**Kick-off: sealed miniature rotary selector switch for circuit boards**

Makers of timers, instruments and alarms need a small selector that sets an option once and is then seldom touched. It is soldered in with the other parts and washed with the board. We plan 300,000 a year, at a middle price.

**Function.** One pole, four settings, readable from the front. Two outputs must never be joined. Released between settings, the dial should go home to one of them.

**Fit.** The dial stands upright at the board's edge, its axis parallel to the board. The board is 1.6 mm thick with 0.9 mm holes: four in a row at 2.54 mm, and the common's hole 5.08 mm behind the inner right one, seen from the dial. Limits are 11.5 mm wide, 11.5 mm above the board, 15 mm deep, 2 mm below the board and 1.5 g.

**Use.** A flat 2.5 x 0.4 mm blade turns it with a peak of 3 to 12 mN·m. It must survive a 15 N push on the dial, and 40 mN·m against either end of travel.

**Electrical.** 50 mA at 5 V DC, under 150 milliohm through 300 end-to-end cycles, and 200 V between separate contacts.

**Environment.** -20 to 60 °C; soldering at 260 °C for 5 s; immersion in wash water with no cover tape.

**Our shop.** We make small switches and connectors. The bench can handle at most eight loose pieces per switch, and nobody adjusts switches one by one.

The designer's answer:

## What the blade does to the solder joints

The switch is held to the board by its pins alone, so a push on the dial tries to tip it backwards. With the axis 5.12 mm above the board, 15 N gives 77 N·mm. The common's hole is 5.08 mm behind the others, so the body needs a rear support anyway. I put feet on it that end 5.85 mm behind the output row. The push then lifts that row with 77 / 5.85 = 13 N, about 3.3 N a joint. Without feet the common's single joint would be pressed down with 77 / 5.08 = 15 N.

The other cases are 40 mN·m at the ends of travel, immersion, and a contact that must work after years at rest. For margin I aim at 20 N, 50 mN·m and 100 mA.

## Choices that shape the switch

| Question | Chosen | Alternative | Why it loses |
|---|---|---|---|
| Contacts | flat on a floor behind the rotor | upright springs round it | one spring per output, each with its own force to control |
| Angle per setting | 36° | 30° | with the same 12° gaps, pads shrink to 18°; at the stops the contact points keep 1.3° of pad, not 4.3° |
| Shaft seal | O-ring squeezed radially | ring squeezed axially | 0.22 mm of end play takes over a fifth off a 1 mm cord |
| Detent | steel spring on two sides | one ball and coil | its side push moves the neck 0.1 mm and cuts the squeeze there from 17.5 to 7.5 % |
| Detent | the same | legs moulded in polyamide | equal force needs about four times the thickness and 2 % strain, and the preload creeps away |
| Housing | glass-filled PBT | die-cast zinc | 0.28 cm³ at 6.6 g/cm³ is 1.85 g for the housing alone |

## Four pads below, one track above

The common is a half ring above the axis, from 2.1 to 3.4 mm radius. Four 24° pads lie below, near their pins. A wiper on the rotor bridges the two. Each arm has two domed fingers, so one speck cannot lift the whole arm.

The domes of one arm span 8.6° and the gap between pads is 12°. One output therefore opens 3.4° before the next closes. The narrowest gap between contacts on the floor is about 0.46 mm.

The arm that meets the pads lies opposite the arrow. The left tick therefore selects the rightmost pin, which the data sheet must say.

## Bringing the common to the second row

The common's 0.5 mm lead cannot run down between the inner pads, which are only about 0.46 mm apart. It leaves at the top, bends back, slopes down inside the support's middle rib and jogs 1.27 mm sideways to its hole.

## Closing every path for water

- **Rotor:** a 4 x 1 mm ring sits between a 4.0 mm neck and a 5.65 mm seat. The gap is 0.825 mm, so the squeeze is 17.5 %. The ring fills 0.785 / (0.825 x 1.25) = 76 % of its gland.
- **Leads:** the base is moulded round them. Pins pressed in later would leave five leaks.
- **Contact floor:** eight mould pins hold the contacts flush. Epoxy closes their holes.
- **Rim:** an ultrasonic shear joint with 0.2 mm of bite a side. A rebate takes about three quarters of the melt and leaves a thin lip, which the outside ridge thickens from 0.15 to 0.27 mm.

## Clicks, stops and push

A U-shaped spring grips a ten-pointed star in opposite notches, so its side forces cancel. Each leg spreads 0.5 mm per step, with an estimated 0.75 to 1.6 N. The mean torque of the climb is 2 x 1.2 N x 0.5 mm / 0.314 rad = 3.8 mN·m before friction. Peak bending stress is 1.6 N x 4.0 mm / (1 x 0.2²/6 mm³) = 960 MPa, which calls for hard-rolled strip.

The rotor's bar meets two posts at once, 3° beyond the first and last settings. At 40 mN·m each post takes 40 / (3.5 + 3.15) = 6 N. On the smaller contact, 0.3 mm², that is 20 MPa.

A push on the dial closes 0.22 mm of end play and lands on a ledge round the pivot: 15 N / 1.36 mm² = 11 MPa. The wiper is not crushed.

With 0.1 mm of end play the rotor could jam. Three bands of 0.04 mm can take 0.12 mm, and soaked polyamide grows by up to about 3 %, which is 0.09 mm over the 2.85 mm from the bar's face to the rotor's underside. The largest end play is then 0.34 mm. The collar stands 0.4 mm above the spring, so it can't press on it. The shoulder under the O-ring is 0.3 mm high; at 0.15 mm a push could draw the ring's middle into the lead-in.

A pushed rotor can sit 0.3 mm lower over the contact floor than drawn: the end play and two bands. At the bend before the domes the arm drops by 15 % of that, 0.045 mm, and keeps 0.05 mm of the domes' 0.1 mm above the next pad. This is why the arm falls at only 17°: at 19° the bend lies further from the domes and would keep 0.01 mm. The arms' estimated stress rises from 220 to 420 MPa, so the wiper needs hard-rolled strip too.

## Pieces and how they are made

| Piece | Material | Process | What it asks of the shape |
|---|---|---|---|
| Housing | PBT-GF30 V0 | injection moulding | 0.5° draft, cored corners, no seam in the seal seat |
| Base | PBT-GF30 V0 | moulding round the lead frame | parting on the frame's back, holes for back-up pins |
| Rotor | PA6 | injection moulding | parting between collar and star, gate on a flat of the bar |
| Five terminals | phosphor bronze, gold plated | one progressive die, 0.2 mm strip | rounded corners, a tie bar for the common |
| Wiper | phosphor bronze, gold plated | progressive die, 0.12 mm strip | embossed domes, arms bent 6° further than they sit |
| Detent spring | 301 stainless | multi-slide, 1 x 0.2 mm strip | inner bends of four thicknesses |
| O-ring | NBR, 50 Shore A | bought, greased | lead-in wider than the ring |
| Sealant | epoxy | bought, dispensed | open holes at the back |

At 300,000 a year one die for all five terminals pays, and the frame keeps them in place until they are moulded in. PBT suits the wet, hot side. The rotor touches no soldered lead, and its unfilled polyamide gives a smooth neck and pegs that heat can form.

With no adjustment allowed, the sizes that set squeeze, end play and wiper force are held to ±0.04 mm.

## Order of assembly

1. Mould the base round the lead frame, crop the carrier, seal the eight holes.
2. Set the rotor's pegs through the wiper and heat-stake them. Slide the greased ring over the head.
3. Grease floor, star and bar. Set the rotor on the pivot at the first setting.
4. Spread the spring over the collar and seat it on its keepers.
5. Lower the housing and weld. Unequal bar ends keep a reversed rotor from going in at this setting.
6. Test continuity, insulation and torque; test samples for leaks.

## Check against the brief

- **Width and height, 11.5 mm:** met, 10.24 mm each over the ridge.
- **Depth, 15 mm:** met, 13.7 mm from dial to support.
- **Below the board, 2 mm:** met, 1.7 mm.
- **Mass, 1.5 g:** met, about 1 g.
- **Hole pattern:** met once seated; a 0.5 x 0.2 mm pin has a 0.54 mm diagonal. The common's pin leans back by 8°, so its tip stands 0.46 mm off the hole's centre and has to be sprung forward by about 0.2 mm to enter.
- **Blade:** met, the slot is 0.7 mm wide and 3.25 mm long.
- **Four settings, never two outputs joined:** met as drawn, with the 3.4° above. With the dial pushed in and turned, the wiper's arm still clears the next pad by 0.05 mm.
- **Readable from the front:** to be tested. The ticks are raised 0.08 mm and have the housing's colour.
- **Goes home between settings:** missed near the crest. The spring is estimated to pull in from 13° either side of a notch. A rotor left on the crest can stay there, with the pole open. A stronger spring would narrow this 10° band but raise the peak torque, and friction never lets it vanish.
- **Torque, 3 to 12 mN·m:** to be tested. I estimate 8.6 greased, and about 10.5 with poor grease and the tightest seal.
- **15 N push:** met on the ledge, with 11 MPa where polyamide in room air yields at about 40 MPa; solder joints to be tested.
- **40 mN·m at the ends:** met at the posts as drawn, with 20 MPa against the same 40 MPa while both share the load. The bore's play lets the bar settle on both, so this has to be worked out again for a closer bore. The slot is to be tested: a blade that slides to the arrow's tail bears on a barb's corner, 0.7 mm from the axis, with 40 / (0.7 + 1.55) = 18 N.
- **50 mA, 150 milliohm, 300 cycles:** to be tested. Each arm presses with an estimated 0.2 N, falling towards 0.15 N as the rotor creeps in heat. Three bands of 0.04 mm can take off another 0.07 N, so the test must include arms at that low end.
- **200 V:** to be tested, also after wear, since the domes slide over the plastic between pads, and the wiper's arm stands about 0.3 mm above the next pad at a setting, and 0.1 mm above it while turning, or 0.05 mm with the dial pushed in.
- **Temperature and soldering:** to be tested.
- **Washing without tape:** missed at the extremes, otherwise to be tested. With the cord's own ±0.08 mm, the squeeze can run from 6 to 27 % at the extremes with the neck centred. A neck pushed 0.1 mm aside in its bore would lose the smallest squeeze on one side. The bore must guide the neck more closely, the cord needs a narrower band and the seat must squeeze it harder, since bands of 0.04 mm leave even the closest bore up to 0.08 mm of play to one side. All three have to be worked out against swelling and torque, and the ring will cost more. A soaked polyamide neck grows by 4.0 x 0.03 = 0.12 mm, which with two bands of 0.04 mm already fills the present bore's 0.2 mm. A closer bore therefore asks for a rotor material that swells less. The ridge rests on the board and may hold back rinse water; if a wash trial shows that, its underside needs gaps.
- **Eight loose pieces, no adjustment:** six pieces, met; without adjustment, missed at the extremes for the seal, as above, and not yet shown for the end play, whose 0.22 mm exceeds by only 0.01 mm what bands and an estimated swelling can take. The rotor material that swells less has to widen that margin.
- **300,000 a year:** the processes suit it.
- **Middle price:** not costed.

The weld is also likely to leave flash at the seam: the bite displaces about 0.16 mm² of section, and the rebate holds 0.12 mm². The rebate has to be deepened.

The closer bore, the rotor material that it asks for, the closer cord, the tighter seat and the deeper rebate are not yet in the model that follows, and it can't be released without them. Can you accept a dial that stays between settings when let go within 5° of the middle, with the pole open over the middle 3.4°?

design.py (build123d, millimetres) builds the pieces and their assembly, and ends with product, the parts list, where each made piece names the folder of its shop programs. Its other words: bodies: what moves as one, the first standing still; joins: how the copies of a body hold; joints: a tree, each at 0 in the pose drawn; holds_by: the pair that keeps a setting, or hand, or load; flexible: thin and springy; stops: copies that meet at the end of a range; order: each copy with the way it comes from, and how far; show: about six seconds of the product at work; stands: false if it is held, hung or bolted down; mounted: what a wall, door or bench holds; set: formed after fitting; bends: pressed aside as the other moves; part_of: the larger machine; in_place: wound, tied or threaded where it sits; yearly: how many are made in a year; spec: the ratings, loads, sizes and flows of such a product; tolerances: datums, sizes and fits that matter, by piece.

FILE: design.py
"""Sealed rotary selector switch for circuit boards: one pole, four positions, right-angle pins."""
from math import atan2, cos, degrees, radians, sin, tan

from build123d import *


# All pieces are drawn on the rotor's axis: X right, Y up, Z toward the dial, Z = 0 on the contact floor.
# Body
side, corner_r, edge_r = 10, 0.5, 0.12
housing_depth, base_depth = 5.9, 1.1
ridge_out, ridge_h, ridge_r = 0.12, 0.4, 0.1
notch_leg, notch_depth, notch_r = 2.9, 1.6, 0.3
wall, lip_t, draft_angle = 0.8, 0.7, 0.5
room_side, room_r, room_depth, well_d = side - 2 * wall, 0.4, 2.7, 7.4
key_leg = 1  # one corner of room and spigot is cut off, so that the case closes one way only
backing_d, backing_h = 8.2, 0.25  # keeps a full wall behind the contacts
core_d, core_at = 1, 3.55  # cored corners
core_spots = [(-core_at, -core_at), (-core_at, core_at), (core_at, core_at)]
standoff_w, standoff_l, standoff_gap = 0.8, 3, 5
board_y = -side / 2 - ridge_out  # ridge, stand-offs and feet all stand on this plane
back_z = -wall
seam_z = back_z + base_depth
face_z = seam_z + housing_depth
room_z, seat_z = seam_z + room_depth, face_z - lip_t

# Ultrasonic shear joint: the spigot's pilot enters first, then its band, too wide by the bite, melts into the wall
weld_bite, weld_h, scarf, pilot_h, pilot_play = 0.2, 0.8, 0.1, 0.4, 0.05
trap_w, trap_h, trap_draft = 0.45, 0.3, 20  # the rebate in the housing's mouth takes the melt
band_z = seam_z + trap_h + scarf + weld_h
spigot_z = band_z + pilot_h

# Dial
positions, step = 4, 36
half_sweep = step * (positions - 1) / 2
tick_l, tick_w, tick_h, tick_draft = 0.5, 0.22, 0.1, 10
head_d, head_proud, head_edge_r = 4, 0.1, 0.2
arrow_tip, arrow_barb, arrow_tail, arrow_w, slot_w = 1.7, 0.7, -1.55, 1.4, 0.7
slot_depth = 1.1  # takes a 2.5 x 0.4 screwdriver blade, and ends before the seal's line
mark_d, mark_x, mark_depth = 1.1, 1.15, 0.05  # ejector marks
witness_d, witness_depth = 5.3, 0.02  # faint ring that the mould's insert leaves round the bore

# Bearings and seal
play, end_play, tip_r = 0.2, 0.22, 0.15  # the end play covers three close bands and a damp rotor
oring_cord, seat_d, gland_l = 1, 5.65, 1.25  # O-ring 4 x 1, squeezed 17.5 %; it fills 76 % of the gland
mouth_d, mouth_l, shoulder_h = 6.2, 0.4, 0.3  # the seat's lead-in is wider than the ring
pivot_d, pivot_l, pivot_bore_l, ledge_d = 1, 1.5, 2.7, 1.8
close_band = 0.04  # plus or minus, on the sizes that set the seal's squeeze, the end play and the wiper's force
thrust_z = seat_z - gland_l - shoulder_h

# Stops: the bar's ends differ in width, so that the rotor goes in one way only
chamber_r, collar_r, bar_r, bar_widths, bar_t = 4.05, 3.05, 3.9, (2, 2.8), 0.6
gate_x = -3.4  # a flat on the bar's wide end keeps the gate's stub off the chamber's wall
post_from, overtravel = 3.2, 3

# Detent: the spring's legs are bent spring_free degrees further than they sit, and press with 0.75 to 1.6 N
star_r, star_flank, crest_r = 3.1, 32, 0.1
spring_t, spring_w, spring_bend_r, spring_free, spring_play = 0.2, 1, 0.8, 7, 0.05
nose_flank, nose_l, tail_l = 45, 1.55, 1.3
star_root_r = star_r * cos(radians(step / 2 + star_flank)) / cos(radians(star_flank))
star_z, spring_z = thrust_z - bar_t, spigot_z + spring_play

# Terminals, all of one lead frame: the pins stand on the 2.54 mm board grid (IEC 60097) and enter 0.9 mm holes
pitch, pin_w, pin_t, pin_l, splay = 2.54, 0.5, 0.2, 3.4, 8
row_gap, inner_place, outer_place = 2 * pitch, 0.5, 1.5  # places are in pitches from the middle
contact_in, contact_out, contact_angle = 2.1, 3.4, 24
shoulder_w, shoulder_y, blank_r = 1.3, -4.5, 0.13  # anchors the pin in the plastic
ear_w, ear_x = 1, 4.3  # two ears anchor the common track; the left one runs on as its tie bar
lead_y, knee_y, lead_slope, lead_bend_r = 4.15, -2.8, 64, 0.6
backup_d, backup_at = 0.5, [(0.95, -2.8), (2.7, -1.95), (0.95, 2.6), (2.7, 0.7)]  # under pads and track
backup_spots = [(way * x, y) for x, y in backup_at for way in (1, -1)]
tip_y = -side / 2 - pin_l

# Rear support
support_w, support_depth, support_lift, heel_h, slope = 4.8, 6.6, 0.65, 1.7, 55
foot_from, foot_l = 4.05, 1.1
support_top, cheek_t, foot_w, rib_t, floor_t, lead_cover = 3.5, 0.8, 0.6, 1.2, 1.1, 0.4
under_y = support_lift - side / 2
jog_y = under_y + floor_t / 2

# Wiper: its arms are bent wiper_free degrees further than they sit, and press with about 0.2 N each
wiper_z, wiper_t, wiper_bend_r, wiper_free = 1.1, 0.12, 0.3, 6
finger_w, finger_y, finger_root, finger_tip, finger_fall = 1.2, -2.2, -1.5, 2, 17
split_w, relief_w, dome_x, dome_r, dome_h = 0.16, 0.3, 1.7, 0.18, 0.1
plate_end, plate_heel, plate_knee, plate_toe, plate_neck, plate_r = 3, 2.1, 1.8, 2.5, 0.6, 0.2
peg_d, peg_hole_d, peg_head_d, peg_head_h = 0.6, 0.7, 1.1, 0.3
peg_spots, ledge_hole_d = [(-1.9, -0.5), (1.9, 0.5)], ledge_d + 2 * play
dome_ys = [finger_y + way * (finger_w + split_w) / 4 for way in (1, -1)]
relief_at = (finger_root - relief_w, finger_y + (finger_w + relief_w) / 2)
wiper_turn = -degrees(atan2(dome_x, -finger_y))  # brings the domes in line with the arrow

hang = (Align.CENTER, Align.CENTER, Align.MAX)


def polar(r, angle):
    return r * cos(radians(angle)), r * sin(radians(angle))


def level(z):
    return Plane.XY.offset(z)


def edges_at(builder, z):
    return builder.edges().filter_by(Plane.XY).filter_by_position(Axis.Z, z - 0.01, z + 0.01)


def extrude_drafted(amount, angle=draft_angle, mode=Mode.ADD):
    """Extrudes the last sketch along Z, with walls that lean in for the mould."""
    drafted = []
    for prism in extrude(amount=amount, mode=Mode.PRIVATE).solids():
        root, *walls, _ = prism.faces().sort_by(Axis.Z, reverse=amount < 0)
        drafted.append(prism.draft(walls, Plane(root.center(), z_dir=(0, 0, amount)), angle))
    add(drafted, mode=mode)


def room_outline(grow=0):
    """Sketches the square of room and spigot with its key corner, grown so much a side."""
    half, key = room_side / 2 + grow, room_side / 2 - key_leg + grow * tan(radians(45 / 2))
    square = Polygon((half, half), (-half, half), (-half, -half), (key, -half), (half, -key), align=None)
    fillet(square.vertices(), room_r + grow)


def make_housing():
    bore_r, seat_r = (head_d + play) / 2, seat_d / 2
    with BuildPart() as housing:
        with BuildSketch(level(seam_z)):
            RectangleRounded(side, side, corner_r)
        extrude_drafted(housing_depth)
        # Orientation notch
        with BuildSketch(level(face_z)):
            with Locations((side / 2, -side / 2)):
                RegularPolygon(notch_leg, 4)
        extrude_drafted(-notch_depth, mode=Mode.SUBTRACT)
        fillet(housing.edges().filter_by_position(Axis.Z, face_z - notch_depth + 0.1, face_z - 0.1), notch_r)
        fillet(edges_at(housing, face_z), edge_r)
        # Ridge round the rim
        with BuildSketch(level(seam_z)):
            RectangleRounded(side + 2 * ridge_out, side + 2 * ridge_out, corner_r + ridge_out)
        extrude(amount=ridge_h)
        fillet(housing.faces().filter_by(Plane.XY).sort_by(Axis.Z)[1].outer_wire().edges(), ridge_r)
        # Stand-offs underneath
        with BuildSketch(level(seam_z + ridge_h / 2)), Locations((0, board_y + wall / 4)), GridLocations(standoff_gap, 0, 2, 1):
            Rectangle(standoff_w, wall / 2)
        extrude(amount=standoff_l)
        # Square room for the detent spring and the base's spigot; flash trap and scarf at its mouth
        for z, grow, depth, angle in ((seam_z, 0, room_depth, draft_angle), (seam_z, weld_bite + trap_w, trap_h, trap_draft),
                                      (seam_z + trap_h, scarf, 2 * scarf, 45)):
            with BuildSketch(level(z)):
                room_outline(grow)
            extrude_drafted(depth, angle, Mode.SUBTRACT)
        # Cored corners
        with BuildSketch(level(room_z)), Locations(*core_spots):
            Circle(core_d / 2)
        extrude_drafted(seat_z - room_z, mode=Mode.SUBTRACT)
        # Chamber with two stop posts, whose flanks lie flat on the rotor's bar
        stop = radians(half_sweep + overtravel)
        right, left = [[(way * (y * cos(stop) - w / 2) / sin(stop), y) for y in (post_from, room_side / 2)]
                       for way, w in zip((1, -1), bar_widths)]
        with BuildSketch(level(room_z)):
            Circle(chamber_r)
            post = Polygon(*right, *reversed(left), align=None, mode=Mode.SUBTRACT)
            mirror(post, Plane.XZ, mode=Mode.SUBTRACT)
        extrude_drafted(thrust_z - room_z, mode=Mode.SUBTRACT)
        # Witness ring and ticks
        with BuildSketch(level(face_z)):
            Circle(witness_d / 2)
        extrude(amount=-witness_depth, mode=Mode.SUBTRACT)
        with BuildSketch(level(face_z - witness_depth)), PolarLocations(bore_r, positions, 90 - half_sweep, positions * step):
            Rectangle(2 * tick_l, tick_w)
        extrude_drafted(tick_h, tick_draft)
        # Bore, and the seal's seat with its lead-in
        with BuildSketch(Plane.XZ):
            Polygon((0, thrust_z), (mouth_d / 2, thrust_z), (seat_r, thrust_z + mouth_l), (seat_r, seat_z),
                    (bore_r, seat_z), (bore_r, face_z + tick_h), (0, face_z + tick_h), align=None)
        revolve(axis=Axis.Z, mode=Mode.SUBTRACT)
    return housing.part


def finger_path():
    """Middle line of a wiper arm as it sits: flat, down toward the contact floor, and level again in the foot."""
    top_z, foot_z = wiper_z - wiper_t / 2, dome_h + wiper_t / 2
    knee_x = finger_root + (top_z - foot_z) / tan(radians(finger_fall))
    return [(finger_root - relief_w, top_z), (finger_root, top_z), (knee_x, foot_z), (finger_tip, foot_z)]


def wiper_plate():
    """Half of the flat part's outline, from one end to the other; the rest is the same, turned half round."""
    root, outside, inside = finger_root - relief_w, finger_y - finger_w / 2, finger_y + finger_w / 2 + relief_w
    return [(-plate_end, -plate_knee), (-plate_heel, outside), (root, outside), (root, inside), (plate_toe, inside),
            (plate_end, -plate_neck)]


def make_wiper():
    with BuildPart() as wiper:
        # Two like arms, each split into two fingers: one runs over the outputs, the other on the common track
        with BuildSketch(Plane.XZ.offset(-finger_y)):
            with BuildLine():
                FilletPolyline(*finger_path(), radius=wiper_bend_r + wiper_t / 2)
            trace(line_width=wiper_t)
        extrude(amount=finger_w / 2, both=True)
        with BuildSketch(), Locations((side / 2, finger_y)):
            SlotOverall(side, split_w)
        extrude(amount=wiper_z, both=True, mode=Mode.SUBTRACT)
        # A dome under each finger keeps its cut edges off the floor
        with Locations(*[(dome_x, y, dome_r) for y in dome_ys]):
            Sphere(dome_r, arc_size2=0, align=None)
            with Locations((0, 0, wiper_t)):
                Sphere(dome_r, mode=Mode.SUBTRACT)
        add(wiper.part.rotate(Axis.Z, 180))
        # Plate
        with BuildSketch(level(wiper_z - wiper_t)) as plate:
            Polygon(*wiper_plate(), *[(-x, -y) for x, y in wiper_plate()], align=None)
            fillet([v for v in plate.vertices() if abs(v.X) >= plate_toe], plate_r)
            Circle(ledge_hole_d / 2, mode=Mode.SUBTRACT)
            with PolarLocations(0, 2), Locations(relief_at):
                Circle(relief_w / 2, mode=Mode.SUBTRACT)
            with Locations(*peg_spots):
                Circle(peg_hole_d / 2, mode=Mode.SUBTRACT)
        extrude(amount=wiper_t)
    return wiper.part


def spring_path():
    """Middle line of the detent spring as it sits, from one tail over the back to the other."""
    r = spring_bend_r + spring_t / 2
    nose_x = star_root_r + (r + spring_t / 2) / cos(radians(star_flank)) - r / cos(radians(nose_flank))
    (tail_x, tail_y), (kink_x, kink_y) = polar(tail_l, nose_flank - 90), polar(nose_l, 90 - nose_flank)
    right = [(nose_x + tail_x, tail_y), (nose_x, 0), (nose_x + kink_x, kink_y),
             (room_side / 2, room_side / 2 - room_depth * tan(radians(draft_angle)) - spring_play - spring_t / 2)]
    return right + [(-x, y) for x, y in reversed(right)]


def make_detent_spring():
    with BuildPart() as spring:
        with BuildSketch(level(spring_z)):
            with BuildLine():
                FilletPolyline(*spring_path(), radius=spring_bend_r + spring_t / 2)
            trace(line_width=spring_t)
        extrude(amount=spring_w)
    return spring.part


def spring_corners():
    """Centres of the spring's two corner bends."""
    (kink_x, kink_y), (x, y), r = *spring_path()[2:4], spring_bend_r + spring_t / 2
    return [(way * (x - r / tan(atan2(y - kink_y, x - kink_x) / 2)), y - r) for way in (1, -1)]


def make_rotor(staked=True):
    top_z = face_z + head_proud
    with BuildPart() as rotor:
        # Head and sealing neck
        with BuildSketch(level(thrust_z)):
            Circle(head_d / 2)
        extrude(amount=top_z - thrust_z)
        fillet(edges_at(rotor, top_z), head_edge_r)
        # Shoulder that closes the O-ring's gland and keeps the ring past the lead-in
        with BuildSketch(level(thrust_z)):
            Circle((seat_d - play) / 2)
        extrude(amount=shoulder_h)
        # Collar over the spring's noses, with the bar that bears on the housing and meets the stop posts
        with BuildSketch(level(star_z)):
            for end, width in zip((Align.MIN, Align.MAX), bar_widths):
                Rectangle(side, width, align=(end, Align.CENTER))
            Circle(bar_r, mode=Mode.INTERSECT)
            split(bisect_by=Plane.YZ.offset(gate_x))
            Circle(collar_r)
        extrude_drafted(bar_t)
        # Detent star, with a notch at every step
        with BuildSketch(level(star_z)) as star:
            Polygon(*[polar(star_root_r if n % 2 else star_r, n * step / 2) for n in range(720 // step)], align=None)
            fillet(star.vertices(), crest_r)
        extrude_drafted(wiper_z - star_z)
        # Pivot bore, and the pegs for the wiper
        with BuildSketch(level(wiper_z)):
            Circle((pivot_d + play) / 2)
        extrude_drafted(pivot_bore_l, mode=Mode.SUBTRACT)
        with Locations(Location((0, 0, wiper_z), wiper_turn)), Locations(*peg_spots):
            Cylinder(peg_d / 2, wiper_t + peg_head_h * (1 if staked else (peg_head_d / peg_d) ** 2), align=hang)
            if staked:
                with Locations((0, 0, -wiper_t)):
                    Cylinder(peg_head_d / 2, peg_head_h, align=hang)
        # Arrow slot and ejector marks
        half_arrow = [(slot_w / 2, arrow_tail), (slot_w / 2, arrow_barb), (arrow_w / 2, arrow_barb)]
        with BuildSketch(level(top_z)):
            Polygon(*half_arrow, (0, arrow_tip), *[(-x, y) for x, y in reversed(half_arrow)], align=None)
        extrude_drafted(-slot_depth, mode=Mode.SUBTRACT)
        with BuildSketch(level(top_z)), PolarLocations(mark_x, 2):
            Circle(mark_d / 2)
        extrude(amount=-mark_depth, mode=Mode.SUBTRACT)
    return rotor.part


def terminal_outline(place):
    """Contact pad, anchor and pin of one output."""
    x, first, last = place * pitch, place * step - contact_angle / 2 - 90, place * step + contact_angle / 2 - 90
    half_pin = [(shoulder_w / 2, shoulder_y), (pin_w / 2, shoulder_y), (pin_w / 2, tip_y)]
    return [polar(contact_out, last), polar(contact_in, last), polar(contact_in, first), polar(contact_out, first),
            *[(x - u, y) for u, y in half_pin], *[(x + u, y) for u, y in reversed(half_pin)]]


def output_terminal(place):
    with BuildPart() as terminal:
        with BuildSketch() as blank:
            Polygon(*terminal_outline(place), align=None)
            fillet(blank.vertices().sort_by(Axis.Y)[2:], blank_r)
        extrude(amount=-pin_t)
    return terminal.part


def make_inner_terminal():
    return output_terminal(inner_place)


def make_outer_terminal():
    return output_terminal(outer_place)


def lead_z(y):
    """Middle of the common's splayed leg; it meets the board one row gap behind the outputs."""
    return -pin_t / 2 - row_gap + (y - board_y) * tan(radians(splay))


turn_z = lead_z(knee_y) + (lead_y - knee_y) / tan(radians(lead_slope))
lead_path = [(contact_out - pin_w, -pin_t / 2), (lead_y, -pin_t / 2), (lead_y, turn_z), (knee_y, lead_z(knee_y)),
             (tip_y, lead_z(tip_y))]


def track_outline():
    """The common's half ring over the pivot, with its ears."""
    with BuildSketch() as track:
        Circle(contact_out)
        split(bisect_by=Plane.ZX)
        with Locations((ear_x, 0)):
            Rectangle(side / 2 + ear_x, ear_w, align=(Align.MAX, Align.MIN))
        Circle(contact_in, mode=Mode.SUBTRACT)
        fillet([v for v in track.vertices() if v.X > -ear_x and v.Y < contact_in], blank_r)
    return track.sketch


def lead_outline(start, jog, end):
    """The common's lead runs along Y in the middle, and jogs over onto the board's grid."""
    with BuildSketch() as lead:
        with BuildLine():
            x = inner_place * pitch
            FilletPolyline((0, start), (0, jog), (x, jog), (x, end), radius=pin_w / 2 + blank_r)
        trace(line_width=pin_w)
    return lead.sketch


def make_common_terminal():
    with BuildPart() as common:
        # Lead: back from the top of the track, down the support's rib, and out to the board
        with BuildSketch(Plane.YZ):
            with BuildLine():
                FilletPolyline(*lead_path, radius=lead_bend_r + pin_t / 2)
            trace(line_width=pin_t)
        extrude(amount=pitch, both=True)
        extrude(lead_outline(side, jog_y, -side), side, both=True, mode=Mode.INTERSECT)
        extrude(track_outline(), pin_t, dir=(0, 0, -1))
    return common.part


mirrored = Location((0, 0, -pin_t), (0, 180, 0))  # the left outputs are mirror images of the right ones


def terminals():
    outputs = [make_inner_terminal(), make_outer_terminal()]
    return [*outputs, *[mirrored * output for output in outputs], make_common_terminal()]


def cheeks():
    """The support's two sloping sides, each with a foot that stands on the board."""
    rear_z = back_z - support_depth
    slope_run = (support_top - under_y - heel_h) / tan(radians(slope))
    with BuildPart() as pair:
        with BuildSketch(level(back_z)), GridLocations(support_w - cheek_t, 0, 2, 1):
            Rectangle(cheek_t, 2 * side)
        extrude_drafted(-support_depth)
        with BuildSketch(Plane.YZ):
            Polygon((under_y, back_z), (under_y, rear_z), (under_y + heel_h, rear_z), (support_top, rear_z + slope_run),
                    (support_top, back_z), align=None)
        extrude(amount=side, both=True, mode=Mode.INTERSECT)
        foot_gap = support_w - foot_w - 2 * (foot_from + foot_l) * tan(radians(draft_angle))
        with Locations((0, board_y, back_z - foot_from)), GridLocations(foot_gap, 0, 2, 1):
            Box(foot_w, jog_y - board_y, foot_l, align=(Align.CENTER, Align.MIN, Align.MAX))
    return pair.part


def lead_rib():
    """Middle rib and floor of the support, which carry the common's lead."""
    with BuildPart() as rib:
        with BuildSketch(level(back_z)):
            Rectangle(rib_t, 2 * side)
            with Locations((0, under_y)):
                Rectangle(support_w - cheek_t, 2 * floor_t)
        extrude_drafted(-support_depth)
        with BuildSketch(Plane.YZ):
            Polygon((under_y, back_z), *[(y, lead_z(y) - lead_cover) for y in (under_y, knee_y)],
                    (lead_y + lead_cover, turn_z - lead_cover / 2), (lead_y + lead_cover, back_z), align=None)
        extrude(amount=side, both=True, mode=Mode.INTERSECT)
    return rib.part


def make_base(pockets=True):
    with BuildPart() as base:
        # Plate, drafted both ways from the plane of the lead frame
        for z in (seam_z, back_z):
            with BuildSketch(level(-pin_t)):
                RectangleRounded(side, side, corner_r)
            extrude_drafted(z + pin_t)
        fillet(edges_at(base, back_z), edge_r)
        add([cheeks(), lead_rib()])
        # Backing behind the contacts, and the holes of the mould's pins that clamp each contact to the floor's level
        with BuildSketch(level(back_z)):
            Circle(backing_d / 2)
        extrude_drafted(-backing_h)
        with Locations(level(-pin_t / 2)), Locations(*backup_spots):
            Cylinder(backup_d / 2, wall + backing_h, align=hang, mode=Mode.SUBTRACT)
        # Spigot: weld band and pilot; the detent spring lies on its top
        with BuildSketch(level(seam_z)):
            room_outline(weld_bite)
        extrude(amount=band_z - seam_z)
        chamfer(edges_at(base, band_z), weld_bite)
        with BuildSketch(level(band_z)):
            room_outline(-pilot_play)
        extrude(amount=pilot_h)
        # Keepers: the spring's corners turn on them as its back bows, but it cannot rock with the rotor
        with BuildSketch(level(spigot_z)), Locations(*spring_corners()):
            Circle(spring_bend_r - spring_play)
        extrude_drafted(spring_w)
        fillet(edges_at(base, spigot_z + spring_w), tip_r)
        # Contact well
        with BuildSketch():
            Circle(well_d / 2)
        extrude_drafted(room_z, -draft_angle, Mode.SUBTRACT)
        # Ledge that takes the screwdriver's push, and the pivot
        with BuildSketch():
            Circle(ledge_d / 2)
        extrude_drafted(wiper_z - end_play)
        with BuildSketch(level(wiper_z - end_play)):
            Circle(pivot_d / 2)
        extrude_drafted(pivot_l)
        fillet(edges_at(base, wiper_z - end_play + pivot_l), tip_r)
        if pockets:
            add(terminals(), mode=Mode.SUBTRACT)
    return base.part


def make_o_ring():
    # Drawn round, as it is sold; in the gland it is squeezed
    with BuildPart() as ring:
        Torus((head_d + oring_cord) / 2, oring_cord / 2)
    return ring.part

def make_sealant():
    # A dot of resin closes each back-up pin's hole against the wash
    with BuildPart() as dot, Locations(level(-pin_t)):
        Cylinder(backup_d / 2, wall + backing_h - pin_t, align=hang)
    return dot.part


axis_point = (0, face_z, -tip_y)
upright = Location(axis_point, (90, 0, 0))
at_first = upright * Rot(Z=half_sweep)

if __name__ == "__main__":
    inner_terminal, outer_terminal = make_inner_terminal(), make_outer_terminal()
    assembly = Compound(children=[
        upright * make_base(),  # Base-1
        upright * make_housing(),  # Housing-1
        upright * outer_terminal,  # Outer terminal-1
        upright * inner_terminal,  # Inner terminal-1
        upright * mirrored * inner_terminal,  # Inner terminal-2
        upright * mirrored * outer_terminal,  # Outer terminal-2
        upright * make_common_terminal(),  # Common terminal-1
        at_first * make_rotor(),  # Rotor-1
        at_first * Rot(Z=wiper_turn) * make_wiper(),  # Wiper-1
        upright * make_detent_spring(),  # Detent spring-1
        upright * Pos(Z=seat_z - gland_l / 2) * make_o_ring(),  # O-ring-1
        *[upright * Pos(spot) * make_sealant() for spot in backup_spots],  # Sealant
    ])

leads = ["Outer terminal-1", "Inner terminal-1", "Inner terminal-2", "Outer terminal-2", "Common terminal-1"]
dots = [f"Sealant-{n + 1}" for n in range(len(backup_spots))]
travel = [-overtravel, 2 * half_sweep + overtravel]
rim, bar_face = [side / 2 - ridge_out / 2, 0, seam_z], [(mouth_d / 2 + bar_r) / 2, 0, thrust_z]
seal_z, close_size = seat_z - gland_l / 2, [-close_band, close_band]
product = {
    "name": "Rotary selector switch, 1 pole, 4 positions",
    "yearly": 300000,

    "pieces": {
        "Housing": {"folder": "housing", "material": "PBT-GF30 V0", "finish": "#0a78cc plastic"},
        "Base": {"folder": "base", "material": "PBT-GF30 V0", "finish": "#0a78cc plastic"},
        "Rotor": {"folder": "rotor", "material": "PA6", "finish": "#dcdbd2 plastic", "set": True},
        "Outer terminal": {"folder": "outer_terminal", "material": "phosphor bronze", "finish": "gold"},
        "Inner terminal": {"folder": "inner_terminal", "material": "phosphor bronze", "finish": "gold"},
        "Common terminal": {"folder": "common_terminal", "material": "phosphor bronze", "finish": "gold"},
        "Wiper": {"folder": "wiper", "material": "phosphor bronze", "finish": "gold", "flexible": True},
        "Detent spring": {"folder": "detent_spring", "material": "stainless spring steel 301", "finish": "stainless spring steel 301",
                          "flexible": True},
        "O-ring": {"bought": "ORING 4x1 NBR 50 Shore A, silicone greased", "material": "rubber NBR"},
        "Sealant": {"bought": "epoxy sealant, dispensed", "material": "epoxy resin", "finish": "#0a5a9c plastic"},
    },
    "bodies": {"case": ["Base-1", "Housing-1", "Detent spring-1", *leads, *dots], "rotor": ["Rotor-1", "Wiper-1", "O-ring-1"]},
    "joins": [*[["Base-1", lead, "overmould"] for lead in leads],
              *[["Base-1", dot, "glue"] for dot in dots],
              ["Rotor-1", "Wiper-1", "stake"],
              ["Housing-1", "Base-1", "weld"]],  # ultrasonic, round the spigot's band
    "joints": [{"name": "select", "type": "hinge", "on": "case", "moves": "rotor", "at": axis_point, "axis": [0, 1, 0],
                "range": travel, "holds_by": ["Detent spring-1", "Rotor-1"]}],
    "stops": [{"joint": "select", "at": end, "between": ["Rotor-1", "Housing-1"]} for end in travel],
    "bends": [["Detent spring-1", "Rotor-1"]],
    "order": [{"put": leads},  # one lead frame, whose carrier is cropped after moulding
              {"put": ["Base-1"], "in_place": "poured"},  # injected round the frame
              {"put": dots, "in_place": "poured"},
              {"group": "rotor", "steps": [{"put": ["Wiper-1"]},
                                           {"put": ["Rotor-1"], "from": [0, -1, 0], "travel": 2},  # pegs then heat-staked
                                           {"put": ["O-ring-1"], "from": [0, -1, 0], "travel": 3}]},
              {"put": ["@rotor"], "from": [0, -1, 0], "travel": 4},  # contact grease on the floor, the star and the bar
              {"put": ["Detent spring-1"], "from": [0, -1, 0], "travel": 5},  # spread over the collar, onto its keepers
              {"put": ["Housing-1"], "from": [0, -1, 0], "travel": 7}],
    "show": [*[{"move": {"select": n * step}, "seconds": 1.3} for n in range(1, positions)], {"move": {"select": 0}, "seconds": 2}],
    "spec": {"size": [10.2, 13.7, 13.5], "grams": 1, "volts": 5, "watts": 0.5,  # the load that it switches: 100 mA
             "loads": [{"joint": "select", "newton_metres": 0.05}, {"on": "Rotor-1", "newtons": 20, "way": [0, 1, 0]}]},
    "tolerances": {
        "Housing": {"datums": [rim], "features": [{"at": [seat_d / 2, 0, seal_z], "size": close_size},
                                                  {"at": bar_face, "place": close_band}]},
        "Rotor": {"datums": [bar_face], "features": [{"at": [head_d / 2, 0, seal_z], "size": close_size},
                                                     {"at": [ledge_d / 2, 0, wiper_z], "place": close_band}]},
        "Base": {"datums": [rim], "features": [{"at": [(pivot_d + ledge_d) / 4, 0, wiper_z - end_play], "place": close_band},
                                               {"at": [(ledge_d / 2 + contact_in) / 2, 0, 0], "place": close_band}]}},
    "stands": False, "mounted": leads, "part_of": "circuit board",
}
